**Hand-over after the customer visit: small research robot car with lidar and depth camera**

The customer is a specialist maker of teaching robots. It sells through dealers to universities, which test path planning indoors. Their software assumes a vehicle that steers like a real car, with its front wheels. They expect 1,500 a year.

What it must do:
- Carry 3 kg of the user's own equipment on top.
- With that load, hold 0.8 m/s on a level floor and climb a 1 in 12 door ramp.
- Turn within a 0.4 m radius, measured at the middle of the rear axle.
- Report the travel of the left and right wheels to 0.5 mm.
- Run for an hour on an 11.1 V lithium pack that is charged in the car.
- Stop driving and steering at one switch while the computer stays on.

Limits:
- 300 mm long, 220 mm wide and 200 mm high, cables included.
- 2.2 kg without the load.
- 10 mm of ground clearance.
- Dry rooms, hard floors and thin carpet. Students will drive it into walls.

It must take these units, which the software supports:
- Computer: 91 x 103 mm, 30.3 mm high, four M2.5 threads on 86 x 58 mm, 9–20 V, 10 W.
- Lidar: 52 mm across, 32.5 mm high, three M2.5 threads on a 31.4 mm circle, scan plane 26.5 mm above its foot. It needs a clear view all round.
- Depth camera: 165 x 35 x 28 mm, two M3 threads underneath, 62 mm apart.
- Wheels with the 12 mm hexagon drive of 1:10 model cars, so that dealers can fit other tyres.

The maker has lathes, mills, a press brake, a laser cutter, printers and an assembly line with a soldering bench. Its suppliers cover castings, mouldings in plastic and rubber, extrusions, stampings, springs, gears, circuit boards, plating and painting.

---

## What 5.2 kg on four small wheels asks for

At the limits the car weighs 2.2 + 3 = 5.2 kg, or 51 N: about 13 N a wheel. I take 40 N for a bump.

- **Ramp:** 51 x (0.083 slope + 0.03 rolling) = 5.8 N. On 65 mm tyres that is 5.8 x 0.0325 = 0.19 N m in all.
- **Steering at standstill:** if the front wheels can't roll, each needs 13 x 0.8 x 0.030 = 0.31 N m about its kingpin.
- **Turning:** a 140 mm wheelbase and a mean lock of 22° give 140 / tan 22° = 347 mm. A 160 mm wheelbase would give 396 mm, with hardly any margin.

## Three levels, two motors, one servo

| Choice | Option | At the brief's limits | Result |
|---|---|---|---|
| Layout | One level | Motors 40 + computer 103 + battery beside controller 86 + lidar 52 + camera 35 = 316 mm | Exceeds 300 mm |
| | Two levels | Computer, controller, lidar and camera take 246 mm of the upper one | No room for the user's load |
| | **Three levels** | Decks 221 mm long | Chosen |
| Drive | One motor and differential | 0.19 N m from a 0.1 N m motor | Needs a bigger motor and a differential |
| | **A gearmotor per rear wheel** | 0.094 N m each | Chosen; each side has its own encoder |
| Servo | Upright | Case 37 + spline 5 + horn 3 + ball 6.5 = 51.5 mm | Lower level is 45 mm high |
| | **On its side** | Drag link's upper ball end reaches 57 mm above the floor, deck starts at 65 | Chosen |

The base carries motors, battery and steering. The middle deck carries the computer, with 12.7 mm of air above its fan. Controller, lidar and camera stand on top. Both decks are one part, with spare holes and slots for the user's equipment.

## Two motors tail to tail across the car

From mounting face to encoder cap each motor takes 54.9 mm. With the faces at 55.5 mm from the centre, the caps clear each other by 1.2 mm. This sets the 157 mm track.

The 30:1 gearbox gives 0.1 N m rated and 0.45 N m stalled. Thirteen magnet pole pairs and two Hall latches give 13 x 4 x 30 = 1,560 counts a turn, or 204 / 1,560 = 0.13 mm.

The wheel overhangs the shaft's bush by 17 mm. The 6 mm shaft is weakest where its flat starts, 16 mm from the wheel's middle: 40 x 16 / 19 mm³ = 34 MPa.

## Kingpins held top and bottom

Each knuckle swings on a kingpin held at both ends, between an ear of the base and a keeper plate 20 mm above it. The servo pushes the right knuckle and a tie rod takes the left one along.

- **Torque:** 0.62 N m over a 30 mm arm is 21 N. On the 20 mm horn that is 0.42 N m, and about 0.46 at full left lock, against 0.5 rated and 1.5 peak.
- **Bearings:** two size 684 per wheel, centres 10 mm apart. The wheel's middle is 12 mm beyond the outer one, which carries 13 x 22 / 10 = 29 N.
- **Geometry:** the arms lean in by 13°. Aimed at the rear axle's middle they would lean 19°, so the tyres scrub a little at full lock.

## A clear horizon for the lidar

The camera's top is 40 mm above the deck. A 24 mm riser puts the scan plane at 50.5 mm, and the window's lower edge clears the camera by 5.5 mm. The board stack ends 33 mm above the deck, below the window.

## Bumpers wider than the steered tyres

The front tyres stand 183 mm wide, and 199 mm at full lock. A 154 mm bumper would let a door frame catch one, and foam ends without a backing would fold back onto the tyres. So both bumpers are 202 mm wide, and the base spreads into wings under them, to which the foam is glued. The rear wings end 11 mm behind the ribbons.

This guards the tyres when the car drives straight. In the tightest turn the front bumper's inner end passes √(246² + 195²) = 314 mm from the turn's centre, but the inner rear tyre 347 - 91.5 = 256 mm, and the USB leads on the left about 250 mm. A door frame can still catch those, so the sides need guards, which aren't in the model yet.

A full pack gives 12.6 V and about 1.08 x 12.6 / 11.1 = 1.23 m/s, at which the loaded car carries 5.2 x 1.23² / 2 = 3.9 J. Over the 12 mm of foam beyond the wings that is 330 N on average. Near the end of a rear wing, 36 mm from its root, it gives 330 x 36 / 65 mm³ = 183 MPa, against a yield of 240. Foam stiffens as it is crushed, so the peak is higher, and from 240 x 65 / 36 = 430 N the wing stays bent; at its very end, 43 mm out, from 360 N. It must be stiffened, then tested.

## Pieces, materials and processes

| Pieces | Material | Process | What it asks of the shape |
|---|---|---|---|
| Base, two decks | Aluminium 6061-T6, 2 mm | Laser cut, anodised | Flat, all features cut through |
| Motor brackets, lidar riser | Steel DC01, 2 mm | Laser cut, bent, powder coated; riser drilled after bending | Inside bends R2 |
| Servo bracket | Aluminium 5052-H32, 2 mm | Laser cut, bent, drilled | Notch round the servo case |
| Keeper plates | Stainless 304, 1.5 mm | Laser cut | Flat |
| Rims, encoder caps | ABS | Injection moulded | 1° draft, half that in the rim's socket; slides for the rim's well |
| Knuckles | PA6-GF30 | Injection moulded | Same above and below: one mould serves both sides |
| Tyres | Natural rubber | Moulded | Tread segments draw sideways |
| Tyre liners | Foam | Sliced from tube | Plain ring |
| Bumpers | Foam | Moulded | Flat underneath, for the glue; the front one's steel screws bear on brass sleeves |
| Couplings, front hubs, sleeves | Brass C360 | Turned | Hexagon bar for the wheel drive |
| Kingpins, stub axles | Steel 11SMnPb30 | Turned, zinc plated | Round; slot milled in the axle |
| Tie rod, drag rod | Steel S235 | Wire, cut and threaded | Straight |
| Adapter pad | Foam | Die cut | Flat |
| Four kinds of circuit board | FR4 | Etched and reflowed | Sockets at the edges |

The three plates weigh about 0.36 kg. In steel they would weigh 1.04 kg and take the car to 2.8 kg. With 30 N in the middle of its 196 mm span, the top deck sees 1,470 N mm / 53 mm³ = 28 MPa and sags about 1 mm.

Gearmotors, servo, ball links, bearings, standoffs, battery, screws and the three specified units are bought.

## Power and leads

The pack feeds the controller, which carries an 8 A fuse. Behind the power switch, one branch feeds the computer. Another runs through the stop switch to both motors and the servo.

Two six-wire ribbons drop behind the top deck to the encoders. The power lead climbs through the decks' side slots, sleeved and tied. USB leads loop out on the left, where the computer has its sockets. The charging socket faces right, between the wheels.

With both wheels and the servo blocked, the pack gives about 2 x 2.8 + 1.8 + 1.5 + 0.2 = 9.1 A. That is above the fuse's rating and below the pack's 10 A cut-off, until the motors' protectors open. This needs a test.

## Built from the top down

1. Build each motor with its encoder, bracket and coupling, and bolt the bracket's foot under the base.
2. Fit knuckles, keepers, servo and links, then bumpers and battery.
3. Build the tower from the top down: top deck, upper posts, camera, middle deck, lower posts. A straight driver then reaches every screw.
4. Stand the tower on the base, fix it with four screws from below, plug the leads and fit the wheels.

For service the same four screws free the tower once its leads are unplugged, the servo's lead is untaped, and that lead and the two ribbons are drawn down through the middle deck. Lidar and camera stay aligned.

## Check against the brief

| Target | Verdict |
|---|---|
| 3 kg on top | Strength met: 28 MPa in the deck, or 28 x 40 / 13 = 86 in a bump, against a yield of 240. Room missed: the free strip holds only about 60 x 100 x 45 mm, or 0.3 litre, below the lidar's window, so 3 kg of ordinary equipment hides part of the scan. Question to the buyer: may the car exceed 200 mm, to lift the lidar over the load, or may the load hide a sector? Either way the load needs a shelf over the board stack, since the strip is too small a footing |
| 0.8 m/s loaded | Met on hard floors by calculation: 317 rpm at 11.1 V, 1.08 m/s, and 0.86 m/s at 9 V. Not shown on thin carpet, whose drag is to be measured |
| Ramp 1 in 12 | Met by calculation: 0.094 N m a motor, against 0.45 stalled. Only 6 % is in hand on the rating of 0.1, but a door ramp takes seconds. Carpet on the ramp is to be tested |
| Radius 0.4 m | Met: 0.35 m |
| Travel to 0.5 mm | Resolution met in one direction: 0.13 mm a count. Missed on reversing: the encoder sits ahead of the gears, whose play is about 0.6 mm at the tyre (last stage 0.1 x 32.5 / 8 = 0.4). Wheel slip and tyre squash are not seen. Each rear wheel needs a further encoder after the gears, with at least 204 / 0.5 = 408 counts a turn; its room beside the rim has to be worked out |
| One hour | To be tested: 39 Wh x 0.85 / 28 W assumed = 1.2 h |
| Charged in the car | Met for the socket and its 2 A lead; the 12.6 V lithium charger has yet to be specified |
| Stop switch | Met in the wiring, which cuts both motors and the servo; the switch, a small one on the controller, isn't drawn and is no emergency button. A large latching one at the deck's edge, in reach with the load on, must replace it |
| 300 x 220 x 200 mm | Met: about 294 x 202 x 175.5 mm with cables and the front wheels at full lock |
| 2.2 kg | Not shown yet: 2.15 kg as drawn, by estimate, with 0.06 kg for leads and the boards' components; a sample must be weighed. Missed with the shelf, stop switch, wheel encoders, wing stiffeners and side guards: 0.05 kg is left, and 100 x 100 x 2 mm of aluminium for a shelf alone weighs 0.054 kg. What to lighten has to be worked out with them |
| 10 mm clearance | 12 mm unladen, at the servo bracket's screw tips; tyre squash under load to be tested |
| Specified units | Fit met: threads on 86 x 58 mm, on a 31.4 mm circle and 62 mm apart. The computer's 9 V minimum is open: the pack's low-voltage cut-off must be set to keep it |
| Clear scan all round | Met without a load: the window starts 5.5 mm above the camera. Missed with a load more than 45 mm high, which waits for the buyer's answer |
| 12 mm hexagon | Met, for front wheels with a web up to 4 mm thick |
| Wall impacts | To be tested at both ends, also with a door frame at the end of a rear wing, which must be stiffened first. Both bumpers are 202 mm wide and the tyres at most 199 mm, so when the car drives straight a door frame meets foam before a tyre. Not covered: on the inside of a tight turn it can catch a tyre or, on the left, a USB lead, until there are side guards. The ribbons stand out 8 mm behind the deck, and the base's rear edge stops a wall 11 mm short of them even with the foam crushed |
| 1,500 a year | Not shown: about 6 a working day, for which assembly times are to be worked out |

Weak spots that stay open:
- A full load tilts the lidar by about 0.7°, since both share a deck. If the buyer's software can't bear that, the deck must be stiffened.
- The free strip on the top deck is only about 60 mm long, and the controller's USB lead crosses it and must be moved.
- The rear wheels hang on sintered bushes, whose wear needs a test.

## Not yet fit for its load, reversing, a quick stop or knocks

The model that follows has neither the load's shelf, the large stop switch nor the wheel encoders, and no stiffened rear wings or side guards. All of these hold up its release, and so do their mass and the buyer's answer about the load.

design.py (build123d, millimetres) builds the pieces and their assembly, and ends with product, the parts list, where each made piece names the folder of its shop programs. Its other words: bodies: what moves as one, the first standing still; joins: how the copies of a body hold; joints: a tree, each at 0 in the pose drawn; loops: pins that close a linkage; couples: gears, screws, belts and cables; rolls: how it runs on the floor; order: each copy with the way it comes from, and how far; show: about six seconds of the product at work; along: threaded on before the wire is fixed; carries: the load of its use; yearly: how many are made in a year; spec: the ratings, loads, sizes and flows of such a product; drives: what moves each axis; tools: tool points with their payload; harnesses: wires and cables with their ends, holds and runs, cut to length. Part 1 of 3:

FILE: design.py
"""Ackermann-steered research car with three decks, a lidar and a depth camera.

X points to the car's right, Y forward and Z up, from the floor under the middle of the rear axle.
"""
from functools import cache
from math import acos, atan2, cos, degrees, pi, radians, sin, tan

from build123d import *


ON_FLOOR = (Align.CENTER, Align.CENTER, Align.MIN)
SIDES = (1, -1)  # right, left
CLEAR = {2: 2.2, 2.5: 2.7, 3: 3.2, 4: 4.2}  # close clearance holes
CUT_CLEAR = {2.5: 2.9, 3: 3.4}  # medium clearance holes, in cut and bent sheet
PITCH = {2: 0.4, 2.5: 0.45, 3: 0.5, 4: 0.7}
EDGE = 0.3  # chamfer on turned ends
DRAFT = 1


def both_sides(points):
    return [(side * x, y) for side in SIDES for x, y in points]


def polar(radius, angle):
    return radius * cos(radians(angle)), radius * sin(radians(angle))


# Axes
TYRE_D, TYRE_W = 65, 26
AXLE_Z = TYRE_D / 2
TRACK, WHEELBASE = 157, 140
KINGPIN_X = 48.5
RIGHT_LOCK, LEFT_LOCK = -40, 32  # the servo's angles for a mean lock of 22 degrees, a turning radius of 0.35 m

# Decks and posts
SHEET, BEND_R = 2, 2
POST_D, LOWER_POST, UPPER_POST = 6, 45, 50
POST_STUD, POST_THREAD = 8, 8
BASE_Z = 18
BASE_TOP = BASE_Z + SHEET
MID_Z = BASE_TOP + LOWER_POST
MID_TOP = MID_Z + SHEET
ROOF_Z = MID_TOP + UPPER_POST
ROOF_TOP = ROOF_Z + SHEET
REAR_POSTS, FRONT_POSTS = both_sides([(47, -26)]), both_sides([(30, 170)])
POSTS = REAR_POSTS + FRONT_POSTS
# Right halves of the outlines: x, y, corner radius
BASE_OUTLINE = [(97, -52, 5), (97, -38, 4), (53.5, -38, 4), (53.5, 67, 10), (47, 87, 10), (35, 104, 6), (35, 124, 4),
                (54, 136, 5), (54, 144, 5), (35, 156, 4), (35, 193, 4), (97, 193, 4), (97, 206, 5), (35, 214, 6)]  # wings back the bumpers
DECK_OUTLINE = [(55, -32, 5), (55, 65, 10), (40, 110, 10), (40, 177, 10), (31, 189, 10)]
# Spare holes for other computers and sensors, by diameter
DECK_SPARE_HOLES = {
    2.7: [(51.5, -22.5), (39, -25), (39, -20.5), (51.5, 26), (48.5, 65), (42, 91), (13, 93.5), (34, 133), (28, 142.5),
          (14.5, 175.5)],
    3.2: [(11.5, -26), (20, -15.5), (31, 63.5), (34.5, 80), (19.5, 82), (5, 81), (20.5, 96.5), (26, 108), (31, 124),
          (20, 144.5), (7, 147), (21, 172), (15, 184.5)],
    4.5: [(48.5, -11)],
    6.5: [(45, 75.5)],
}
DECK_SPARE_SLOTS = [(21, 77, 35), (21, 134, 90)]  # x, y, angle
SPARE_SLOT = (5, 3)
SIDE_SLOT_AT, SIDE_SLOT = (40.5, 2), (26, 10)
WINDOW_Y, WINDOW = 100, (20, 10)
RIBBON_SLOT_Y, RIBBON_SLOT = -2, (36, 12)
STACK_SLOT, STACK_SLOT_ANGLE = 4, 120  # the board stack's two right holes
LEAD_TIE_AT, LEAD_TIE_PITCH = (-40.5, 24), 8  # holes for the power lead's cable tie
BASE_SLOT_AT, BASE_SLOT, BASE_HOLE_AT, BASE_HOLE_D = (41.5, 52), (20, 3), (48.5, 54), 2

# Wheels
RIM_W, RIM_LIP_R, RIM_SEAT_R, RIM_BORE_R, RIM_LIP = 25, 25.5, 24.3, 22.5, 1.3
HUB_R, HUB_WEB, HUB_SOCKET = 8.6, 2.5, 5
WHEEL_HEX, WHEEL_HEX_LENGTH = 12, 6  # the 12 mm hexagon of 1:10 model cars
HEX_PLAY, HEX_SOCKET_R = 0.15, 0.9  # the socket's corners are rounded with half the hub's wall
HEX_CORNER_D, HEX_LEAD_D, HEX_LEAD = 13.5, 10.2, 1.2  # the hexagon's corners and end are turned to clear those radii
SPOKES, SPOKE_W = 10, 2.4
SPOKE_FRONT = [(5.8, 4), (14, 9.2), (23, 11.5)]  # radius, height
HUB_WAIST, RIM_WAIST = -2, 6  # heights at which the spokes' backs meet hub and rim
TYRE_WALL, TREAD_DEPTH, TREAD_CROWN, TREAD_PITCHES = 2, 0.7, 0.9, 26
# Lugs of half a pitch, across and along the tread; the other half is the same, turned round
SHOULDER_LUG = [(14, 3.2), (8.4, 3.2), (7, 1.9), (7, -1.9), (8.4, -3.2), (14, -3.2), (14, -1.9), (8.5, -1.9), (8.5, 1.9),
                (14, 1.9)]
SHOULDER_STUD = [(14, 0.9), (9.6, 0.9), (9.6, -0.9), (14, -0.9)]
CENTRE_LUG = [(0.5, 6.4), (0.5, 5.1), (4.7, 5.1), (4.7, 2), (3.8, 2), (3.8, 4.1), (0.5, 4.1), (0.5, 2.8), (2.5, 2.8),
              (2.5, -0.4), (6.1, 1.3), (6.1, 5.4), (5, 6.4)]
TREAD_STAGGER = 2
LINER_R, LINER_W = TYRE_D / 2 - TREAD_DEPTH - TYRE_WALL - 0.5, 16
LINER_BORE_R = RIM_SEAT_R - 0.6  # stretched onto the rim

# Gearmotors, 37 mm class: along their axis from the gearbox's face, outboard positive
MOTOR_X, SHAFT_OFFSET = 55.5, 7
MOTOR_Z = AXLE_Z + SHAFT_OFFSET
GEARBOX_D, GEARBOX_L, GEARBOX_FRONT, GEARBOX_BACK = 37, 22, 4, 3
BOSS_D, BOSS_L, SHAFT_D, SHAFT_L, SHAFT_FLAT = 12, 6, 6, 16, 2.5
FACE_HOLES = [polar(31 / 2, 60 * k) for k in range(6)]
CAN_D, CAN_L, BELL_L, ROTOR_SHAFT = 33, 18.5, 3.5, 2
MODULE, PINION_TEETH, WHEEL_TEETH, OUTPUT_TEETH = 0.4, 12, 36, 40  # 30:1 in three stages
GEAR_PIN, GEAR_L, FIRST_FACE, SECOND_FACE, OUTPUT_FACE = 2, 8, 2.5, 3, 3.8
FIRST_GEAR_Z, SECOND_GEAR_Z, OUTPUT_GEAR_Z = -18.8, -14.6, -10.4
STAGE, LAST_STAGE = (MODULE * (PINION_TEETH + teeth) / 2 for teeth in (WHEEL_TEETH, OUTPUT_TEETH))
SECOND_PIN_ANGLE = degrees(acos((STAGE ** 2 + SHAFT_OFFSET ** 2 - LAST_STAGE ** 2) / (2 * STAGE * SHAFT_OFFSET))) - 90
OUTPUT_AT, SECOND_PIN, FIRST_PIN = (0, -SHAFT_OFFSET), polar(STAGE, SECOND_PIN_ANGLE), polar(STAGE, SECOND_PIN_ANGLE + 60)
BELL_Z = -GEARBOX_L - CAN_L
PCB = 1.6
ENCODER_Z = BELL_Z - BELL_L - 0.5
ENCODER_SCREWS, MOTOR_TAGS = [(0, 12.5), (0, -12.5)], [(12, 0), (-12, 0)]
ENCODER_TAB, ENCODER_SOCKET_X, ENCODER_TURN, MOTOR_TAG_HOLE = (23.5, 18), 20.3, -20, 1.7
MOTOR_WIRES = ("M1", "+5V", "ENC_A", "ENC_B", "GND", "M2")
SHARED_NETS = ("+5V", "GND")
MAGNET_D, MAGNET_L, MAGNET_GAP = 14, 2.5, 1.7  # the gap is set as the ring is pressed on
CAP_L, CAP_WALL = 8.8, 1.2
CAP_INSIDE_R, CAP_WELL_BLEND = CAP_WALL / 2, 0.8  # under the cap's top, and where the screws' wells meet its side
CAP_SEAT = 2.4  # under the screws' heads
BRACKET_W, BRACKET_TOE, BRACKET_CORNER, BOSS_HOLE = 40, 20, 3, 12.6
BRACKET_BOLTS = [(x, y) for x in (25, 46) for y in (-15, 15)]
COUPLING_D, COUPLING_L, COUPLING_BORE, SET_SCREW_Z, SET_SCREW_L = 11.9, 16.5, 10, 5, 4

# Steering: the knuckle's sizes run outboard from its kingpin
KEEPER_POST, KEEPER_SHEET, KEEPER_R = 20, 1.5, 4.5
KEEPER_HOLES = [(0, 0), (-14.5, 5), (-14.5, -5)]
KEEPER_Z = BASE_TOP + KEEPER_POST
SPACER_HEX, SPACER_THREAD = 4.5, 6
KINGPIN_D, KINGPIN_PLAY, KINGPIN_COLLAR_D = 5, 0.2, 7
KNUCKLE_H, KNUCKLE_D, KNUCKLE_IN, KNUCKLE_OUT, KNUCKLE_PAD = 14.4, 14, -6, 20, 9
KINGPIN_COLLAR = AXLE_Z - KNUCKLE_H / 2 - BASE_TOP
ARM_EYE, ARM_T, ARM_R = (-7, -30), 3, 4
BEARING_BORE, BEARING_D, BEARING_W, BEARING_RING = 4, 9, 4, 5.6  # size 684; balls and shields are drawn as one with the outer ring
BEARING_GAP, BEARING_FLOAT, BEARING_SPACER_BORE = 6, 0.2, 4.1
BEARINGS_AT = (KNUCKLE_OUT - 2 * BEARING_W - BEARING_GAP, KNUCKLE_OUT - BEARING_W)
AXLE_D = BEARING_BORE - 0.015  # g6 once it is plated: it slides through the 684's bores
AXLE_L, AXLE_THREAD, AXLE_HEAD, AXLE_SLOT = 33, 17.5, 2.5, 1
FRONT_HUB_L, FRONT_HUB_NOSE, FRONT_HUB_RELIEF = TRACK / 2 - KINGPIN_X - KNUCKLE_OUT, 6, 3.5
SERVO_L, SERVO_W, SERVO_H = 40, 20, 37  # standard servo case
SERVO_X, SERVO_Y, SERVO_Z = -10, 128, BASE_TOP + SHEET + SERVO_W / 2
SERVO_EAR_Y, SERVO_EAR_T, SERVO_EAR_L = 10, 2.5, 54
SERVO_HOLES = both_sides([(24, 5), (24, -5)])  # standard servo, 48 x 10
SPLINE_D, SPLINE_TEETH, SPLINE_END = 5.9, 25, 5
HORN_R, HORN_T, HORN_HUB = 20, 3, 3.5
SERVO_BRACKET_W, SERVO_BRACKET_L, SERVO_BRACKET_CORNER, SERVO_NOTCH = 57, 27, 2, (SERVO_L + 0.6, 6)
SERVO_BRACKET_Y = SERVO_Y + SERVO_EAR_Y + SERVO_EAR_T
SERVO_BOLTS = both_sides([(24, 11.5), (24, 21.5)])
BALL_D, BALL_H, BALL_END_L, ROD_GRIP, ROD_THREAD = 6.8, 6.5, 18, 8, 10
EYE_X, EYE_Y = KINGPIN_X + ARM_EYE[0], WHEELBASE + ARM_EYE[1]
TIE_Z = AXLE_Z - (ARM_T + BALL_H) / 2
HORN_Y = SERVO_Y - SPLINE_END
DRAG_FROM = Vector(SERVO_X, HORN_Y - HORN_T - BALL_H / 2, SERVO_Z + HORN_R)
DRAG_TO = Vector(EYE_X, EYE_Y, AXLE_Z + (ARM_T + BALL_H) / 2)
ROD_START = BALL_END_L - ROD_GRIP
TIE_ROD_L, DRAG_ROD_L = 2 * (EYE_X - ROD_START), round((DRAG_TO - DRAG_FROM).length - 2 * ROD_START)

# Bumper and battery
BUMPER_T, WASHER_T = 15, 0.8
BUMPER_SLEEVE_D, BUMPER_SLEEVE_L = 5, BUMPER_T - 0.5  # the screws draw up on these sleeves
BUMPER_OUTLINE = [(36, 175, 3), (37, 194, 2), (101, 195, 4), (101, 218, 8), (33, 230, 20)]  # wider than the tyres at full lock
REAR_BUMPER_OUTLINE = [(101, -64, 8), (101, -38, 4)]
BUMPER_WINDOW = [(22, 204, 10), (46, 208, 1), (8, 219, 10)]
BUMPER_BOLTS, BUMPER_HOLES, BUMPER_HOLE_D = both_sides([(27, 183)]), both_sides([(57, 207)]), 4
BATTERY, BATTERY_Y, BATTERY_END = (86, 48, 25), 51, (40, 14)  # the last: the oval that its shrink sleeve leaves open
BATTERY_PAD = (70, 40, 2)  # hook-and-loop, against sliding
BATTERY_Z = BASE_TOP + BATTERY_PAD[2]
STRAP_W, STRAP_T = 20, 1.2
TEE_AT, TEE_BODY, TEE_PITCH, TEE_TAIL = (-59, 52, 50), (8, 13.5, 11), 6.5, 15  # the T connector of model packs
TEE_BLADES = [(-TEE_PITCH / 2, (4, 1)), (TEE_PITCH / 2, (1, 4))]  # Deans T: pin 1, the cross bar, is plus; pin 2, the stem, is minus
TEE_SLEEVE_L, TEE_SLEEVE_D, TEE_SLEEVE_GRIP, POWER_WIRE_D = 7, (5, 3.8), 0.05, 2.9  # shrunk over each solder tail and its wire
CHARGING_MOUTH, CHARGING_D, CHARGING_BORE, CHARGING_PIN = (47, 83.5), 10, 5.7, 2  # for a 5.5 x 2.1 barrel plug
CHARGING_L, CHARGING_TIES_X = 36, (24.5, 31)
DUST_CAP_T, DUST_CAP_LOOP, DUST_CAP_STRAP = 2.5, 5, (1, 2.5)
TIE_W, TIE_T, TIE_HEAD, TIE_SLOT = 2.5, 1, (4.5, 4.5, 3.5), (3.5, 2)

# Computer: Jetson Orin Nano kit, sockets to the left
COMPUTER_SPACER = 7
COMPUTER_Z, COMPUTER_Y = MID_TOP + COMPUTER_SPACER, 33.5
COMPUTER_BASE, CARRIER, CARRIER_X = (90.5, 103, 6.5), (79, 100), -5
COMPUTER_HOLES = both_sides([(29, -4), (29, 82)])  # 86 x 58
CARRIER_TOP = COMPUTER_Z + COMPUTER_BASE[2] + PCB
PORT_X, MODULE_Y, MODULE_Z, COOLER_X = -46, 4, 4, 12.5
MODULE_POSTS, COOLER_SCREWS = ([(x, MODULE_Y + side * 31.5) for side in SIDES] for x in (30, 9))
CARRIER_SCREWS, AERIAL_X, AERIAL = [(31, side * 46.5) for side in SIDES], 40, (5, 46)
PIN_HEADER_AT, PIN_HEADER = (2, -46), (51, 5, 2.5)
USB_STACKS, USB_LEVELS, POWER_JACK = (23, 40), (3.8, 12.3), (76, 6.5)
USB_A, USB_C = (12, 4.5), (8.3, 2.5)  # shells of the USB plugs
USB_GRIP = 0.04  # by the springs of a socket's shell
USB_A_PLUG_L, USB_C_PLUG_L, CAMERA_PLUG_L = 25, 26, 38

# Hub and controller
HUB_SPACER, BOARD_SPACER = 5, 11
STACK_X, STACK_Y = 19.5, 6.5  # the middle of the hole pattern, and the origin of both boards
STACK_HOLES = both_sides([(29, -24.5), (29, 24.5)])  # Raspberry Pi pattern, 58 x 49
HUB_BOARD, CONTROLLER_BOARD, BOARD_R = (65, 56), (85, 56), 3
HUB_Z = ROOF_TOP + HUB_SPACER
CONTROLLER_Z = HUB_Z + PCB + BOARD_SPACER
HEADER_PITCH, HEADER_PINS, SOCKET_H, HEADER_H = 2.54, 6, 8.5, 2.5  # standard pin socket and pin strip
MODULE_LIFT = SOCKET_H + HEADER_H
RADIO_AT, RADIO = (-34, -13.3), (16, 36)
DISPLAY_AT, DISPLAY, DISPLAY_HOLE_PITCH = (7.5, 25), 27.5, 23
DISPLAY_POST = (DISPLAY_AT[0] + DISPLAY_HOLE_PITCH / 2, DISPLAY_AT[1] - DISPLAY_HOLE_PITCH)
MODULE_PCB, DISPLAY_POST_D = 1.2, 4
CONTROLLER_USB_X, HUB_PORT_Y = -6, 12.5
MOTOR_SOCKETS_X, TERMINAL_AT, SERVO_HEADER_AT = (-41, -17.5, 0, 17.5), (-48.3, 9.5), (-18.3, 25)
COMPUTER_SOCKET_AT = (-44.4, -9.6)  # the computer's supply, under the controller's left edge
USB_A_SOCKET, USB_C_SOCKET = (13.1, 14, 6.8), (9, 7.4, 3.2)
USB_A_LEGS, USB_A_LEG_HOLE = [(-22.7, HUB_PORT_Y + side * USB_A_SOCKET[0] / 2) for side in SIDES], 2.3
DONGLE = (62, 24, 8.5)
ADAPTER_BOARD, ADAPTER_AT, PAD, PAD_R = (32, 18), (-24, 116), (16, 14, 3), 2

# Lidar and camera
LIDAR_Y = 122
RISER_H, RISER_RING, RISER_LEG_R, RISER_LEG_W = 24, (12, 18), 23.5, 8
RISER_TAB_R = 12
RISER_ANGLES = (90, 210, 330)
RISER_HOLES = [polar(RISER_RING[0] + SHEET + CUT_CLEAR[3] / 2, angle) for angle in RISER_ANGLES]
LIDAR_HOLES = RISER_HOLES  # a key reaches the lidar's screws through the ring's holes
LIDAR_Z = ROOF_TOP + RISER_H
LIDAR_D, LIDAR_H, LIDAR_FLAT, LIDAR_SOCKET_Z = 52, 21.5, 23.5, 6
LIDAR_WINDOW_D, LIDAR_WINDOW_H = 35, 11
LIDAR_WIRES = ("+5V", "LIDAR_TX", "LIDAR_RX", "GND")
CAMERA_L, CAMERA_H, CAMERA_DEPTH, CAMERA_WALL, CAMERA_RECESS = 165, 28, 35, 2, 3
CAMERA_SPACER, CAMERA_STUD, CAMERA_THREAD, CAMERA_HEX = 12, 5, 7, 5.5
CAMERA_FEET = both_sides([(31, 178)])
CAMERA_Y, CAMERA_Z = 158, ROOF_TOP + CAMERA_SPACER + CAMERA_H / 2
CAMERA_LEAD, CAMERA_GROMMET = (12, -7), (7, 5)
CAMERA_VENTS, CAMERA_VENT_PITCH, CAMERA_VENT = 15, 1.8, (1.6, 1)
CAMERA_EYES = [(-37.5, 11), (12.5, 8), (37.5, 11)]  # projector, colour and infrared camera: x, diameter
FERRITE_AT, FERRITE_D, FERRITE_L, USB_CABLE, USB_LEAD = (46, 117, 127), 16, 30, 3.5, 3.2


# ---------------------------------------------------------------- sketches that several pieces use

def symmetric_outline(half):
    """A polygon with rounded corners, from its right half."""
    corners = half + [(-x, y, r) for x, y, r in reversed(half)]
    with BuildSketch() as outline:
        Polygon(*[(x, y) for x, y, _ in corners], align=None)
        for x, y, r in corners:
            fillet(outline.vertices().sort_by_distance((x, y, 0))[0], r)
    return outline.sketch


def hexagon(across_flats):
    with BuildSketch() as outline:
        RegularPolygon(across_flats / 2, 6, major_radius=False)
    return outline.sketch


def gear_outline(teeth):
    """Involute teeth of 20 degrees, one of them on +X."""
    pitch_r, pressure, backlash = MODULE * teeth / 2, radians(20), 0.05
    base_r, root_r, tip_r = pitch_r * cos(pressure), pitch_r - 1.25 * MODULE, pitch_r + MODULE

    def half_angle(r):
        roll = acos(min(base_r / r, 1))
        return degrees((pi * MODULE / 2 - backlash) / (2 * pitch_r) + tan(pressure) - pressure - tan(roll) + roll)

    with BuildSketch() as outline:
        with BuildLine():
            for k in range(teeth):
                middle, following = 360 * k / teeth, 360 * (k + 1) / teeth
                rising, falling = ([polar(r, middle + way * half_angle(r)) for r in (root_r, pitch_r, tip_r)] for way in (-1, 1))
                ThreePointArc(*rising)
                Line(rising[-1], falling[-1])
                ThreePointArc(*falling)
                Line(falling[0], polar(root_r, following - half_angle(root_r)))
        make_face()
    return outline.sketch


def spline_outline():
    """The servo's 25-tooth spline."""
    with BuildSketch() as outline:
        Polygon(*[polar(SPLINE_D / 2 - 0.25 * (k % 2), 180 * k / SPLINE_TEETH) for k in range(2 * SPLINE_TEETH)], align=None)
    return outline.sketch


def angle_section(foot, leg):
    """Sheet bent square, with its heel at the origin."""
    with BuildSketch() as section:
        Polygon((0, 0), (foot, 0), (foot, SHEET), (SHEET, SHEET), (SHEET, leg), (0, leg), align=None)
        fillet(section.vertices().sort_by_distance((SHEET, SHEET, 0))[0], BEND_R)
        fillet(section.vertices().sort_by_distance((0, 0, 0))[0], BEND_R + SHEET)
    return section.sketch


# ---------------------------------------------------------------- chassis

def keeper_points(holes):
    return both_sides([(KINGPIN_X + x, WHEELBASE + y) for x, y in holes])


def make_base_plate():
    with BuildPart() as plate:
        with BuildSketch():
            add(symmetric_outline(BASE_OUTLINE))
            with Locations(*POSTS, *both_sides(BRACKET_BOLTS), *BUMPER_BOLTS, *[(x, SERVO_BRACKET_Y + y) for x, y in SERVO_BOLTS]):
                Circle(CUT_CLEAR[3] / 2, mode=Mode.SUBTRACT)
            with Locations(*keeper_points(KEEPER_HOLES)):
                Circle(CUT_CLEAR[2.5] / 2, mode=Mode.SUBTRACT)
            with Locations((0, BATTERY_Y)), GridLocations(0, BATTERY[1] + STRAP_T, 1, 2):  # for the battery's strap
                SlotOverall(STRAP_W + 4, 3, mode=Mode.SUBTRACT)
            with Locations(*[(x, CHARGING_MOUTH[1]) for x in CHARGING_TIES_X]), GridLocations(0, CHARGING_D + TIE_SLOT[1], 1, 2):
                RectangleRounded(*TIE_SLOT, 0.5, mode=Mode.SUBTRACT)
            with Locations(*both_sides([BASE_SLOT_AT])):
                SlotOverall(*BASE_SLOT, rotation=90, mode=Mode.SUBTRACT)
            with Locations(*both_sides([BASE_HOLE_AT])):
                Circle(BASE_HOLE_D / 2, mode=Mode.SUBTRACT)
        extrude(amount=SHEET)
    return plate.part


def make_deck_plate():
    with BuildPart() as plate:
        with BuildSketch():
            add(symmetric_outline(DECK_OUTLINE))
            with Locations(*POSTS, *CAMERA_FEET, (0, REAR_POSTS[0][1]), *[(x, LIDAR_Y + y) for x, y in RISER_HOLES]):
                Circle(CUT_CLEAR[3] / 2, mode=Mode.SUBTRACT)
            with Locations(*COMPUTER_HOLES, *[(STACK_X + x, STACK_Y + y) for x, y in STACK_HOLES if x < 0]):
                Circle(CUT_CLEAR[2.5] / 2, mode=Mode.SUBTRACT)
            with Locations(*[(STACK_X + x, STACK_Y + y) for x, y in STACK_HOLES if x > 0]):
                SlotOverall(STACK_SLOT, CUT_CLEAR[2.5], rotation=STACK_SLOT_ANGLE, mode=Mode.SUBTRACT)
            with Locations(LEAD_TIE_AT), GridLocations(LEAD_TIE_PITCH, 0, 2, 1):
                Circle(CUT_CLEAR[3] / 2, mode=Mode.SUBTRACT)
            for diameter, points in DECK_SPARE_HOLES.items():
                with Locations(*both_sides(points)):
                    Circle(diameter / 2, mode=Mode.SUBTRACT)
            with Locations(*[Location((side * x, y), side * angle) for side in SIDES for x, y, angle in DECK_SPARE_SLOTS]):
                SlotOverall(*SPARE_SLOT, mode=Mode.SUBTRACT)
            with Locations(*both_sides([SIDE_SLOT_AT])):
                SlotOverall(*SIDE_SLOT, rotation=90, mode=Mode.SUBTRACT)
            for y, size in ((WINDOW_Y, WINDOW), (RIBBON_SLOT_Y, RIBBON_SLOT)):
                with Locations((0, y)):
                    RectangleRounded(*size, 2, mode=Mode.SUBTRACT)
        extrude(amount=SHEET)
    return plate.part


def make_lower_post():
    with BuildPart() as post:
        Cylinder(POST_D / 2, LOWER_POST, align=ON_FLOOR)
        chamfer(post.edges().filter_by(GeomType.CIRCLE), EDGE)
        with Locations((0, 0, 0), (0, 0, LOWER_POST - POST_THREAD)):
            Cylinder(3 / 2, POST_THREAD, align=ON_FLOOR, mode=Mode.SUBTRACT)
    return post.part


def m3_stud(length):
    """An M3 stud that hangs from z = 0, with its thread relief."""
    with BuildPart() as end:
        with BuildSketch(Plane.XZ):
            Polygon((0, 0), (0, -length), (1.1, -length), (1.5, 0.4 - length), (1.5, -1), (1.15, -1), (1.15, 0), align=None)
        revolve(axis=Axis.Z)
    return end.part


def make_upper_post():
    with BuildPart() as post:
        Cylinder(POST_D / 2, UPPER_POST, align=ON_FLOOR)
        chamfer(post.edges().filter_by(GeomType.CIRCLE), EDGE)
        add(m3_stud(POST_STUD))
        with Locations((0, 0, UPPER_POST)):
            Hole(3 / 2, POST_THREAD)
    return post.part


def hex_spacer(length, bore):
    with BuildPart() as spacer:
        extrude(hexagon(SPACER_HEX), length)
        Hole(bore / 2)
    return spacer.part


def make_hub_spacer():
    return hex_spacer(HUB_SPACER, CLEAR[2.5])


def make_computer_spacer():
    return hex_spacer(COMPUTER_SPACER, CLEAR[2.5])


def make_board_spacer():
    return hex_spacer(BOARD_SPACER, 2.5)


def make_keeper_spacer():
    with BuildPart() as spacer:
        extrude(hexagon(SPACER_HEX), KEEPER_POST)
        with Locations((0, 0, 0), (0, 0, KEEPER_POST - SPACER_THREAD)):
            Cylinder(2.5 / 2, SPACER_THREAD, align=ON_FLOOR, mode=Mode.SUBTRACT)
    return spacer.part


def make_camera_spacer():
    with BuildPart() as spacer:
        extrude(hexagon(CAMERA_HEX), CAMERA_SPACER)
        add(m3_stud(CAMERA_STUD))
        with Locations((0, 0, CAMERA_SPACER)):
            Hole(3 / 2, CAMERA_THREAD)
    return spacer.part


def sleeve(outside, bore, length):
    with BuildPart() as tube:
        Cylinder(outside / 2, length, align=ON_FLOOR)
        Hole(bore / 2)
    return tube.part


def make_display_spacer():
    return sleeve(DISPLAY_POST_D, 2, MODULE_LIFT)


def make_bumper():
    with BuildPart() as bumper:
        extrude(symmetric_outline(BUMPER_OUTLINE), BUMPER_T, taper=DRAFT)
        extrude(symmetric_outline(BUMPER_WINDOW), BUMPER_T, taper=-DRAFT, mode=Mode.SUBTRACT)
        for points, diameter in ((BUMPER_BOLTS, BUMPER_SLEEVE_D), (BUMPER_HOLES, BUMPER_HOLE_D)):
            with Locations(*points):
                Hole(diameter / 2)
    return bumper.part


def make_rear_bumper():
    with BuildPart() as bumper:
        extrude(symmetric_outline(REAR_BUMPER_OUTLINE), BUMPER_T, taper=DRAFT)
    return bumper.part


def make_bumper_sleeve():
    return sleeve(BUMPER_SLEEVE_D, CLEAR[3], BUMPER_SLEEVE_L)


def make_lidar_riser():
    root, outer = sum(RISER_RING) / 2, BEND_R + SHEET
    with BuildPart() as leg:
        with BuildSketch(Plane.XZ) as section:
            inner_x = RISER_LEG_R - SHEET
            Polygon((root, 0), (RISER_LEG_R, 0), (RISER_LEG_R, RISER_H), (RISER_TAB_R, RISER_H), (RISER_TAB_R, RISER_H - SHEET),
                    (inner_x, RISER_H - SHEET), (inner_x, SHEET), (root, SHEET), align=None)
            fillet(section.vertices().group_by(Axis.X)[-2], BEND_R)
            fillet(section.vertices().group_by(Axis.X)[-1], outer)
        extrude(amount=RISER_LEG_W / 2, both=True)
    with BuildPart() as riser:
        with BuildSketch():
            Circle(RISER_RING[1])
            Circle(RISER_RING[0], mode=Mode.SUBTRACT)
        extrude(amount=SHEET)
        with Locations(*[Rot(0, 0, angle) for angle in RISER_ANGLES]):
            add(leg.part)
        with Locations(*[(x, y, SHEET) for x, y in RISER_HOLES]):
            Hole(CUT_CLEAR[3] / 2, SHEET)
        with Locations(*[(x, y, RISER_H) for x, y in LIDAR_HOLES]):
            Hole(CUT_CLEAR[2.5] / 2, SHEET)
    return riser.part


# ---------------------------------------------------------------- wheels: axis Z, outboard up

def make_rim():
    half, slope = RIM_W / 2, (RIM_WAIST - HUB_WAIST) / (RIM_BORE_R - HUB_R)
    back = [(r, HUB_WAIST + slope * (r - HUB_R)) for r in (HUB_R - 0.5, SPOKE_FRONT[-1][0])]
    with BuildPart() as spoke:
        with BuildSketch(Plane.XY.offset(-HUB_SOCKET)):
            Rectangle(RIM_LIP_R, SPOKE_W + 0.3, align=(Align.MIN, Align.CENTER))
        extrude(amount=half + HUB_SOCKET, taper=DRAFT)
        with BuildSketch(Plane.XZ.rotated((0, 0, -90))):
            with BuildLine():
                ThreePointArc(*SPOKE_FRONT)
                Polyline(SPOKE_FRONT[0], (SPOKE_FRONT[0][0] - 0.2, 1), *back, SPOKE_FRONT[-1])
            make_face()
        revolve(axis=Axis.Z, mode=Mode.INTERSECT)
    with BuildPart() as socket:
        extrude(hexagon(WHEEL_HEX + HEX_PLAY), -HUB_SOCKET, taper=-DRAFT / 2)
        fillet(socket.edges() - socket.edges().group_by(Axis.Z)[0], HEX_SOCKET_R)
    with BuildPart() as rim:
        with BuildSketch(Plane.XZ.rotated((0, 0, 180 / SPOKES))):
            Polygon((RIM_BORE_R + 0.3, -half), (RIM_LIP_R, -half), (RIM_LIP_R, RIM_LIP - half), (RIM_SEAT_R, RIM_LIP - half),
                    (RIM_SEAT_R, half - RIM_LIP), (RIM_LIP_R, half - RIM_LIP), (RIM_LIP_R, half), (RIM_BORE_R + 0.3, half),
                    (RIM_BORE_R, RIM_WAIST), align=None)
            Polygon((0, -HUB_SOCKET), (HUB_R - 0.2, -HUB_SOCKET), (HUB_R, HUB_WAIST), (HUB_R - 0.2, 0),
                    (HUB_R - 1.6, HUB_WEB), (0, HUB_WEB), align=None)
        revolve(axis=Axis.Z)
        with PolarLocations(0, SPOKES):
            add(spoke.part)
        add(socket.part, mode=Mode.SUBTRACT)
        Hole(CLEAR[4] / 2)
    return rim.part


def tyre_envelope(radius):
    """The tyre as a full ring, with its crown at that radius."""
    half, bead = TYRE_W / 2, RIM_W / 2 - RIM_LIP
    wall_top = TYRE_D / 2 - TREAD_CROWN - 2.5
    shoulder = (radius - TREAD_CROWN, half - (radius - TREAD_CROWN - wall_top) / 3)
    side = [(RIM_SEAT_R, bead), (RIM_LIP_R + 0.1, bead), (RIM_LIP_R + 0.1, RIM_W / 2), (RIM_LIP_R + 1.5, half), (wall_top, half), shoulder]
    with BuildPart() as ring:
        with BuildSketch(Plane.XZ):
            with BuildLine():
                Polyline(*[(r, -z) for r, z in reversed(side)], *side)
                ThreePointArc(shoulder, (radius, 0), (shoulder[0], -shoulder[1]))
            make_face()
        revolve(axis=Axis.Z)
    return ring.part


def tyre_hollow():
    wall, bead = TYRE_W / 2 - TYRE_WALL - 0.4, RIM_W / 2 - RIM_LIP - TYRE_WALL
    side = [(0, bead), (RIM_LIP_R + 0.5, bead), (LINER_R - 1.8, wall), (LINER_R - 0.6, wall), (LINER_R, LINER_W / 2)]
    with BuildPart() as room:
        with BuildSketch(Plane.XZ):
            Polygon(*[(r, -z) for r, z in side], *reversed(side), align=None)
        revolve(axis=Axis.Z)
    return room.part


@cache
def treaded_ring():
    with BuildPart() as pitch:
        with BuildSketch(Plane((-LINER_R, 0, 0), x_dir=(0, 0, 1), z_dir=(-1, 0, 0))):
            for way in SIDES:
                for lug in (SHOULDER_LUG, SHOULDER_STUD, CENTRE_LUG):
                    Polygon(*[(way * min(u, TYRE_W / 2 - 1), way * (v - TREAD_STAGGER)) for u, v in lug], align=None)
        extrude(amount=TYRE_D / 2 - LINER_R + 1)
        add(tyre_envelope(TYRE_D / 2), mode=Mode.INTERSECT)
    with BuildPart() as ring:
        add(tyre_envelope(TYRE_D / 2 - TREAD_DEPTH))
        with PolarLocations(0, TREAD_PITCHES):
            add(pitch.part)
    return ring.part


def make_tyre():
    with BuildPart() as tyre:
        add(treaded_ring())
        add(tyre_hollow(), mode=Mode.SUBTRACT)
    return tyre.part


def make_tyre_liner():
    return sleeve(2 * LINER_R, 2 * LINER_BORE_R, LINER_W)


def hex_hub(length, neck):
    """A round neck from z = 0 with the wheel's hexagon at its far end."""
    with BuildPart() as hub:
        extrude(hexagon(WHEEL_HEX), length)
        with BuildSketch(Plane.XZ):
            step, corner = length - WHEEL_HEX_LENGTH, HEX_CORNER_D / 2
            Polygon((0, 0), (neck / 2 - EDGE, 0), (neck / 2, EDGE), (neck / 2, step), (corner, step),
                    (corner, length - HEX_LEAD), (HEX_LEAD_D / 2, length), (0, length), align=None)
        revolve(axis=Axis.Z, mode=Mode.INTERSECT)
    return hub.part


def make_rear_coupling():
    with BuildPart() as coupling:
        add(hex_hub(COUPLING_L, COUPLING_D))
        Hole(4 / 2)
        Cylinder(SHAFT_D / 2, COUPLING_BORE, align=ON_FLOOR, mode=Mode.SUBTRACT)
        Cone(SHAFT_D / 2 + EDGE, SHAFT_D / 2, EDGE, align=ON_FLOOR, mode=Mode.SUBTRACT)
        with Locations(Pos(0, 0, SET_SCREW_Z) * Rot(-90, 0, 0)):
            Cylinder(3 / 2, COUPLING_D, align=ON_FLOOR, mode=Mode.SUBTRACT)
    return coupling.part


def make_front_hub():
    """Screwed onto the axle with threadlocker, it clamps the inner rings, and holds the axle while the wheel's nut is turned."""
    with BuildPart() as hub:
        add(hex_hub(FRONT_HUB_L, FRONT_HUB_NOSE))
        Hole(4 / 2)
        Cylinder(CLEAR[4] / 2, FRONT_HUB_RELIEF, align=ON_FLOOR, mode=Mode.SUBTRACT)
    return hub.part


# ---------------------------------------------------------------- rear drives: axis Z, outboard up, Y upward in the car

def make_motor_bracket():
    drop = MOTOR_Z - BASE_Z + SHEET
    with BuildPart() as bracket:
        with BuildSketch(Plane((0, -drop, SHEET), x_dir=(0, 0, -1), z_dir=(1, 0, 0))):
            add(angle_section(MOTOR_X + SHEET - BRACKET_TOE, drop))
        extrude(amount=BRACKET_W / 2, both=True)
        with BuildSketch():
            Circle(BRACKET_W / 2)
            Rectangle(BRACKET_W, BRACKET_W, align=(Align.CENTER, Align.MIN), mode=Mode.INTERSECT)
        extrude(amount=SHEET)
        fillet(bracket.edges().filter_by(Axis.Y).group_by(Axis.Z)[0], BRACKET_CORNER)
        with Locations(*FACE_HOLES):
            Hole(CUT_CLEAR[3] / 2)
        with Locations(OUTPUT_AT):
            Hole(BOSS_HOLE / 2)
        with Locations(*[Pos(y, -drop, x - MOTOR_X) * Rot(90, 0, 0) for x, y in BRACKET_BOLTS]):
            Hole(CUT_CLEAR[3] / 2, SHEET)
    return bracket.part


def make_gearbox():
    floor = GEARBOX_BACK - GEARBOX_L
    room = -GEARBOX_FRONT - floor
    with BuildPart() as case:
        with Locations((0, 0, -GEARBOX_L)):
            Cylinder(GEARBOX_D / 2, GEARBOX_L, align=ON_FLOOR)
        chamfer(case.edges().filter_by(GeomType.CIRCLE), 0.4)
        with Locations((0, 0, floor)):
            Torus(GEARBOX_D / 2, 0.3, mode=Mode.SUBTRACT)  # seam between sleeve and end plate
            Cylinder(GEARBOX_D / 2 - 1, room, align=ON_FLOOR, mode=Mode.SUBTRACT)
        for pin, z in ((FIRST_PIN, FIRST_GEAR_Z), (SECOND_PIN, SECOND_GEAR_Z)):  # fixed pins with spacer bushes
            with Locations((*pin, floor)):
                Cylinder(GEAR_PIN / 2 + 0.6, room, align=ON_FLOOR)
            with Locations((*pin, z - 0.1)):
                add(sleeve(GEAR_PIN + 2, GEAR_PIN - 0.04, GEAR_L + 0.2), mode=Mode.SUBTRACT)
        with Locations(OUTPUT_AT):
            Cylinder(BOSS_D / 2, BOSS_L, align=ON_FLOOR)
            Hole(SHAFT_D / 2 + 1, BOSS_L)
        with Locations(*FACE_HOLES):
            Hole(3 / 2, GEARBOX_FRONT)
        with Locations((0, 0, -GEARBOX_L)):
            Hole(3.5, GEARBOX_BACK)
    return case.part


def make_output_bush():
    return sleeve(SHAFT_D + 2, SHAFT_D + 0.02, GEARBOX_FRONT + BOSS_L)


def make_output_shaft():
    with BuildPart() as shaft:
        extrude(Pos(0, 0, OUTPUT_GEAR_Z) * gear_outline(OUTPUT_TEETH), OUTPUT_FACE, dir=(0, 0, 1))
        with Locations((0, 0, OUTPUT_GEAR_Z)):
            Cylinder(SHAFT_D / 2 + 1, -OUTPUT_GEAR_Z - GEARBOX_FRONT - 0.1, align=ON_FLOOR)
            Cylinder(SHAFT_D / 2 - 0.01, SHAFT_L - OUTPUT_GEAR_Z, align=ON_FLOOR)
        chamfer(shaft.edges().sort_by(Axis.Z)[-1], EDGE)
        with Locations((0, SHAFT_FLAT, BOSS_L + 1)):
            Box(SHAFT_D, SHAFT_D, SHAFT_L, align=(Align.CENTER, Align.MIN, Align.MIN), mode=Mode.SUBTRACT)
    return shaft.part


def compound_gear(face):
    with BuildPart() as gear:
        extrude(gear_outline(WHEEL_TEETH), face, dir=(0, 0, 1))
        extrude(gear_outline(PINION_TEETH), GEAR_L, dir=(0, 0, 1))
        Hole(GEAR_PIN / 2)
    return gear.part


def make_first_gear():
    return compound_gear(FIRST_FACE)


def make_second_gear():
    return compound_gear(SECOND_FACE)


def make_motor_can():
    """The drawn can with its magnets and front bush."""
    bush, radius = ROTOR_SHAFT / 2 + 0.02, CAN_D / 2
    with BuildPart() as can:
        with BuildSketch(Plane.XZ):
            Polygon((radius, 0), (radius, CAN_L - 0.8), (radius - 0.8, CAN_L), (bush, CAN_L), (bush, CAN_L - 3), (3, CAN_L - 3),
                    (3, CAN_L - 1), (radius - 1, CAN_L - 1), (radius - 1, CAN_L - 3), (12, CAN_L - 3), (12, 3), (radius - 1, 3),
                    (radius - 1, 0), align=None)
        revolve(axis=Axis.Z)
        for count, start, width, depth in ((2, 20, 5, 1), (4, 65, 0.8, 2.5)):  # notches and slits where it is crimped onto the end bell
            with PolarLocations(radius, count, start):
                Box(1.2, width, depth, align=ON_FLOOR, mode=Mode.SUBTRACT)
    return can.part


def make_end_bell():
    """The brush carrier, with two seats for the encoder board and the motor's solder tags."""
    with BuildPart() as bell:
        add(sleeve(CAN_D, ROTOR_SHAFT + 0.04, BELL_L))
        with Locations(*ENCODER_SCREWS):
            Cylinder(2.5, BELL_Z - ENCODER_Z, align=ON_FLOOR)
            Hole(2 / 2)
        with Locations(*MOTOR_TAGS):
            Cylinder(0.75, BELL_Z - ENCODER_Z + PCB + 0.8, align=ON_FLOOR)
    return bell.part


def make_motor_rotor():
    tail = ENCODER_Z - PCB - MAGNET_GAP - MAGNET_L - 0.5
    with BuildPart() as rotor:
        extrude(Pos(0, 0, FIRST_GEAR_Z - 0.5) * gear_outline(PINION_TEETH), FIRST_FACE + 1, dir=(0, 0, 1))
        for diameter, start, end in ((ROTOR_SHAFT, tail, FIRST_GEAR_Z), (7, BELL_Z + 0.1, BELL_Z + 4),  # shaft, commutator
                                     (23, BELL_Z + 4, -GEARBOX_L - 3.1)):  # armature
            with Locations((0, 0, start)):
                Cylinder(diameter / 2, end - start, align=ON_FLOOR)
    return rotor.part


def make_encoder_magnet():
    return sleeve(MAGNET_D, ROTOR_SHAFT - 0.03, MAGNET_L)


def make_encoder_board():
    with BuildPart() as board:
        with BuildSketch():
            Circle(CAN_D / 2)
            RectangleRounded(*ENCODER_TAB, 1, align=(Align.MIN, Align.CENTER))
            Circle(ROTOR_SHAFT, mode=Mode.SUBTRACT)
            with Locations(*ENCODER_SCREWS):
                Circle(CLEAR[2] / 2, mode=Mode.SUBTRACT)
            with Locations(*MOTOR_TAGS):
                Circle(MOTOR_TAG_HOLE / 2, mode=Mode.SUBTRACT)
        extrude(amount=PCB)
    return board.part


def cap_room():
    with BuildPart() as room:
        with BuildSketch():
            Circle(CAN_D / 2 - CAP_WALL)
        extrude(amount=CAP_L - CAP_WALL, taper=DRAFT)
        add(cap_wells(2.4 + CAP_WALL, 0), mode=Mode.SUBTRACT)
        fillet(room.edges() - room.faces().filter_by(Axis.Z).edges(), CAP_WELL_BLEND)
        fillet(room.faces().sort_by(Axis.Z)[-1].edges(), CAP_INSIDE_R)
    return room.part


def cap_wells(radius, floor):
    """Two notches, open to the side, that sink the cap's screws."""
    with BuildPart() as wells:
        with BuildSketch(Plane.XY.offset(floor)):
            with Locations(*[(x, 1.4 * y) for x, y in ENCODER_SCREWS]):
                SlotCenterToCenter(0.8 * ENCODER_SCREWS[0][1], 2 * radius, rotation=90)
        extrude(amount=CAP_L, taper=-DRAFT)
    return wells.part


def make_encoder_cap():
    with BuildPart() as cap:
        with BuildSketch():
            Circle(CAN_D / 2)
        extrude(amount=CAP_L, taper=DRAFT)
        fillet(cap.edges().sort_by(Axis.Z)[-1], 0.8)
        add(cap_wells(2.4, CAP_SEAT), mode=Mode.SUBTRACT)
        add(cap_room(), mode=Mode.SUBTRACT)
        with Locations(*ENCODER_SCREWS):
            Hole(CLEAR[2] / 2)
    return cap.part


# ---------------------------------------------------------------- steering

def knuckle_bore():
    """Along X: the inner bearing's way in, both seats, and the shoulder between them, by which the clamped pair is captive."""
    seat, (inner, outer) = BEARING_D / 2 - 0.015, BEARINGS_AT
    with BuildPart() as bore:
        with BuildSketch():
            Polygon((KNUCKLE_IN, 0), (KNUCKLE_OUT, 0), (KNUCKLE_OUT, seat + EDGE), (KNUCKLE_OUT - EDGE, seat), (outer - BEARING_FLOAT, seat),
                    (outer - BEARING_FLOAT, seat - 0.6), (inner + BEARING_W, seat - 0.7), (inner + BEARING_W, seat), (inner, seat),
                    (inner - 0.5, seat + 0.1), (KNUCKLE_IN, seat + 0.3), align=None)
        revolve(axis=Axis.X)
    return bore.part


def make_knuckle():
    """Kingpin on Z, axle on X. It is the same above and below, so that it serves the left side turned over."""
    with BuildPart() as knuckle:
        with BuildSketch() as arm:
            eye_x, eye_y = ARM_EYE
            Polygon((KNUCKLE_IN + 2, 0), (eye_x - ARM_R - 1, eye_y - ARM_R), (eye_x + ARM_R - 2, eye_y - ARM_R),
                    (KNUCKLE_OUT - 1, -KNUCKLE_D / 2 + 1), (KNUCKLE_OUT - 1, 0), align=None)
            fillet(arm.vertices().group_by(Axis.Y)[0], ARM_R - 0.2)
        extrude(amount=ARM_T / 2, both=True)
        with Locations(((KNUCKLE_IN + KNUCKLE_OUT) / 2, 0, 0)):
            Cylinder(KNUCKLE_D / 2, KNUCKLE_OUT - KNUCKLE_IN, rotation=(0, 90, 90))
        with BuildSketch():
            Circle(KNUCKLE_PAD / 2 + 0.2)
        extrude(amount=KNUCKLE_H / 2, both=True, taper=2 * DRAFT)
        add(knuckle_bore(), mode=Mode.SUBTRACT)
        Hole(KINGPIN_D / 2)
        with Locations(ARM_EYE):
            Hole(CLEAR[3] / 2)
    return knuckle.part


def make_kingpin():
    with BuildPart() as pin:
        Cylinder(KINGPIN_COLLAR_D / 2, KINGPIN_COLLAR, align=ON_FLOOR)
        Cylinder((KINGPIN_D - KINGPIN_PLAY) / 2, KEEPER_POST, align=ON_FLOOR)
        ends = pin.edges().filter_by(GeomType.CIRCLE).sort_by(Axis.Z)
        chamfer([ends[0], ends[-1]], EDGE)
        with Locations((0, 0, 0), (0, 0, KEEPER_POST - SPACER_THREAD)):
            Cylinder(2.5 / 2, SPACER_THREAD, align=ON_FLOOR, mode=Mode.SUBTRACT)
    return pin.part


def make_keeper_plate():
    with BuildPart() as plate:
        with BuildSketch():
            Polygon(*KEEPER_HOLES, align=None)
            offset(amount=KEEPER_R)
            with Locations(*KEEPER_HOLES):
                Circle(CUT_CLEAR[2.5] / 2, mode=Mode.SUBTRACT)
        extrude(amount=KEEPER_SHEET)
    return plate.part


def make_stub_axle():
    """Its slotted head lies under z = 0."""
    with BuildPart() as axle:
        Cylinder(AXLE_D / 2, AXLE_L, align=ON_FLOOR)
        chamfer(axle.edges().sort_by(Axis.Z)[-1], 0.5)
        with Locations((0, 0, -AXLE_HEAD)):
            Cylinder(BEARING_RING / 2, AXLE_HEAD, align=ON_FLOOR)
            Box(BEARING_D, AXLE_SLOT, AXLE_SLOT, align=ON_FLOOR, mode=Mode.SUBTRACT)
    return axle.part


def make_bearing_spacer():
    return sleeve(BEARING_RING, BEARING_SPACER_BORE, BEARING_GAP)


def make_servo_bracket():
    height = SHEET + SERVO_W
    with BuildPart() as bracket:
        with BuildSketch(Plane.YZ):
            add(angle_section(SERVO_BRACKET_L, height))
        extrude(amount=SERVO_BRACKET_W / 2, both=True)
        fillet(bracket.edges().filter_by(Axis.Z).group_by(Axis.Y)[-1] + bracket.edges().filter_by(Axis.Y).group_by(Axis.Z)[-1],
               SERVO_BRACKET_CORNER)
        Box(SERVO_NOTCH[0], 2 * SERVO_NOTCH[1], 2 * height, mode=Mode.SUBTRACT)
        with Locations(*SERVO_BOLTS):
            Hole(CUT_CLEAR[3] / 2)
        with Locations(*[Pos(x, 0, SERVO_Z - BASE_TOP + z) * Rot(90, 0, 0) for x, z in SERVO_HOLES]):
            Hole(CUT_CLEAR[3] / 2, SHEET)
    return bracket.part

def make_servo_case():
    """Output on +Z, from the case's top face."""
    with BuildPart() as case:
        with BuildSketch(), Locations((-SERVO_X, 0)):
            RectangleRounded(SERVO_L, SERVO_W, 1.5)
        extrude(amount=-SERVO_H)
        with BuildSketch(Plane.XY.offset(-SERVO_EAR_Y)), Locations((-SERVO_X, 0)):
            RectangleRounded(SERVO_EAR_L, SERVO_W - 2, 1.5)
            with Locations(*SERVO_HOLES):
                Circle(2, mode=Mode.SUBTRACT)
        extrude(amount=-SERVO_EAR_T)
        Cylinder(6.5, 1, align=ON_FLOOR)
        Hole(SPLINE_D / 2 + 0.03, 6)
    return case.part


def make_servo_output():
    with BuildPart() as shaft:
        with Locations((0, 0, -5.9)):
            Cylinder(SPLINE_D / 2, 7, align=ON_FLOOR)
        extrude(spline_outline(), SPLINE_END)
        Cylinder(3 / 2, SPLINE_END, align=ON_FLOOR, mode=Mode.SUBTRACT)
    return shaft.part


def make_servo_horn():
    with BuildPart() as horn:
        with BuildSketch():
            Circle(4.5)
            with Locations((0, HORN_R / 2)):
                SlotCenterToCenter(HORN_R, 7, rotation=90)
            Circle(CLEAR[3] / 2, mode=Mode.SUBTRACT)
            with Locations((0, HORN_R), (0, HORN_R - 4.5)):
                Circle(3 / 2, mode=Mode.SUBTRACT)
        extrude(amount=HORN_T)
        with BuildSketch():
            Circle(4.5)
            add(spline_outline(), mode=Mode.SUBTRACT)
        extrude(amount=-HORN_HUB)
    return horn.part


def make_ball_end():
    with BuildPart() as end:
        Cylinder(5, 3.2)
        with BuildSketch():
            Polygon((3.5, 0), (ROD_START - 2, 0), (ROD_START - 2, 1.5), (BALL_END_L, 1.5), (BALL_END_L, 2.8), (6.5, 2.8), (3.5, 1.4), align=None)
        revolve(axis=Axis.X)
        Sphere(BALL_D / 2 + 0.02, mode=Mode.SUBTRACT)
        with BuildSketch(), Locations((6.2, 0)):  # the window in its neck
            SlotOverall(2.6, 1.6)
        extrude(amount=BALL_D, both=True, mode=Mode.SUBTRACT)
    return end.part


def make_link_ball():
    with BuildPart() as ball:
        Sphere(BALL_D / 2)
        Cylinder(2.25, BALL_H)
        Hole(3.05 / 2)
    return ball.part


def link_rod(length):
    with BuildPart() as rod:
        Cylinder(3 / 2, length, align=ON_FLOOR)
        chamfer(rod.edges().filter_by(GeomType.CIRCLE), EDGE)
    return rod.part


def make_tie_rod():
    return link_rod(TIE_ROD_L)


def make_drag_rod():
    return link_rod(DRAG_ROD_L)


# ---------------------------------------------------------------- boards and what plugs into them

def stack_board(size, own_holes, diameter):
    """Both boards of the stack end flush on the right."""
    with BuildPart() as board:
        with BuildSketch():
            with Locations(((HUB_BOARD[0] - size[0]) / 2, 0)):
                RectangleRounded(*size, BOARD_R)
            with Locations(*STACK_HOLES):
                Circle(CLEAR[2.5] / 2, mode=Mode.SUBTRACT)
            with Locations(*own_holes):
                Circle(diameter / 2, mode=Mode.SUBTRACT)
        extrude(amount=PCB)
    return board.part


def make_controller_board():
    return stack_board(CONTROLLER_BOARD, [DISPLAY_POST], CLEAR[2])


def make_hub_board():
    return stack_board(HUB_BOARD, USB_A_LEGS, USB_A_LEG_HOLE)


def make_adapter_board():
    with BuildPart() as board:
        with BuildSketch():
            RectangleRounded(*ADAPTER_BOARD, 1.5)
        extrude(amount=PCB)
    return board.part


def make_adapter_pad():
    with BuildPart() as pad:
        with BuildSketch():
            RectangleRounded(*PAD[:2], PAD_R)
        extrude(amount=PAD[2])
    return pad.part


def make_pin_socket():
    with BuildPart() as socket:
        Box(HEADER_PINS * HEADER_PITCH, HEADER_PITCH, SOCKET_H, align=ON_FLOOR)
        with Locations((0, 0, 2)), GridLocations(HEADER_PITCH, 0, HEADER_PINS, 1):
            Cylinder(0.31, SOCKET_H, align=ON_FLOOR, mode=Mode.SUBTRACT)
    return socket.part


def module_pins():
    """The pin strip under a plug-in module, whose board lies on z = 0."""
    with BuildPart() as strip:
        with Locations((0, 0, -HEADER_H)):
            Box(HEADER_PINS * HEADER_PITCH, HEADER_PITCH, HEADER_H, align=ON_FLOOR)
        with Locations((0, 0, -HEADER_H - 6)), GridLocations(HEADER_PITCH, 0, HEADER_PINS, 1):
            Cylinder(0.32, 11, align=ON_FLOOR)
    return strip.part


def make_radio_module():
    with BuildPart() as radio:
        with Locations((0, RADIO[1] / 2 - 5, 0)):
            Box(*RADIO, MODULE_PCB, align=ON_FLOOR)
        with Locations((0, RADIO[1] / 2 - 1.5, MODULE_PCB)):
            Box(13, 27, 0.8, align=ON_FLOOR)
        add(module_pins())
    return radio.part


def make_display_module():
    with BuildPart() as display:
        with BuildSketch(), Locations((0, -DISPLAY_HOLE_PITCH / 2)):
            RectangleRounded(DISPLAY, DISPLAY, 1)
            with GridLocations(DISPLAY_HOLE_PITCH, DISPLAY_HOLE_PITCH, 2, 2):
                Circle(CLEAR[2] / 2, mode=Mode.SUBTRACT)
            with Locations((0, -DISPLAY / 2)):
                Rectangle(13, 3, mode=Mode.SUBTRACT)
        extrude(amount=MODULE_PCB)
        add(module_pins())
    return display.part


def make_display_glass():
    with BuildPart() as glass:
        Box(26.7, 18, 1.4, align=ON_FLOOR)
        with Locations((0, -10.5, 0)):  # its flexible tail
            Box(12, 4, 0.6, align=ON_FLOOR)
    return glass.part


def make_usb_c_socket():
    """Sockets and plugs have the socket's mouth at z = 0; the plug comes out along +Z."""
    width, depth, height = USB_C_SOCKET
    with BuildPart() as socket:
        with BuildSketch():
            RectangleRounded(width, height, 1.2)
        extrude(amount=-depth)
        with BuildSketch():
            SlotOverall(USB_C[0], USB_C[1] - USB_GRIP)
        extrude(amount=-6.3, mode=Mode.SUBTRACT)
    return socket.part


def make_usb_a_socket():
    width, depth, height = USB_A_SOCKET
    with BuildPart() as socket:
        with BuildSketch():
            RectangleRounded(width, height, 0.6)
        extrude(amount=-depth)
        Box(USB_A[0], USB_A[1] - USB_GRIP, 20, mode=Mode.SUBTRACT)
    return socket.part


def make_usb_c_plug():
    with BuildPart() as plug:
        with BuildSketch():
            SlotOverall(*USB_C)
        extrude(amount=6.3, both=True)
        with BuildSketch(Plane.XY.offset(1)):
            SlotOverall(11.5, 6.2)
        extrude(amount=16)
        with Locations((0, 0, 17)):
            Cone(2.9, 2.4, USB_C_PLUG_L - 17, align=ON_FLOOR)
    return plug.part


def usb_a_grip(length):
    with BuildPart() as plug:
        Box(*USB_A, 20)
        with BuildSketch(Plane.XY.offset(1)):
            RectangleRounded(15.5, 7.6, 1.5)
        extrude(amount=length - 1)
    return plug.part


def make_usb_a_plug():
    with BuildPart() as plug:
        add(usb_a_grip(16))
        with Locations((0, 0, 16)):
            Cone(3.3, 2.8, USB_A_PLUG_L - 16, align=ON_FLOOR)
    return plug.part


def make_camera_plug():
    with BuildPart() as plug:
        add(usb_a_grip(30))
        with Locations((0, 0, 30)):
            Cylinder(2.5, CAMERA_PLUG_L - 30, align=ON_FLOOR)
        with Locations(*[(0, 0, CAMERA_PLUG_L - 1.5 - 2.4 * k) for k in range(3)]):  # ribs of the strain relief
            Cylinder(3.5, 1.3)
    return plug.part


def make_wireless_adapter():
    length, width, height = DONGLE
    with BuildPart() as stick:
        with Locations((0, 0, 1)):
            Box(width, height, length, align=ON_FLOOR)
        fillet(stick.edges().filter_by(Axis.Y), 5)
        fillet(stick.faces().filter_by(Axis.Y).edges(), 1.5)
        with BuildSketch(Plane.XZ.offset(-1.5)), Locations((0, 1 + length / 2)):  # seam between its shells
            Rectangle(width + 1, length + 1)
            RectangleRounded(width - 0.6, length - 0.6, 4.7, mode=Mode.SUBTRACT)
        extrude(amount=0.3, mode=Mode.SUBTRACT)
        with Locations(Pos(0, height / 2, length - 9) * Rot(-90, 0, 0)):  # its lamp
            Hole(0.5, 1)
        Box(*USB_A, 20)
    return stick.part


def make_ferrite():
    with BuildPart() as ferrite:
        Cylinder(FERRITE_D / 2, FERRITE_L)
        fillet(ferrite.edges().filter_by(GeomType.CIRCLE), 2.5)
        with Locations(*[(0, 0, 2.5 * (k - 1.5)) for k in range(4)]):
            Torus(FERRITE_D / 2, 0.5, mode=Mode.SUBTRACT)
        with Locations(Rot(90, 0, 0)):
            with GridLocations(FERRITE_D, FERRITE_L, 2, 2):  # slits at its ends
                Box(8, 11, 0.6, mode=Mode.SUBTRACT)
        with Locations((0, 0, 6.5), (0, 0, -6.5)), PolarLocations(FERRITE_D / 2, 2, 20):  # marks of the pins that held the core
            Cylinder(0.7, 2, rotation=(0, 90, 0), mode=Mode.SUBTRACT)
        Hole(USB_CABLE / 2)
    return ferrite.part
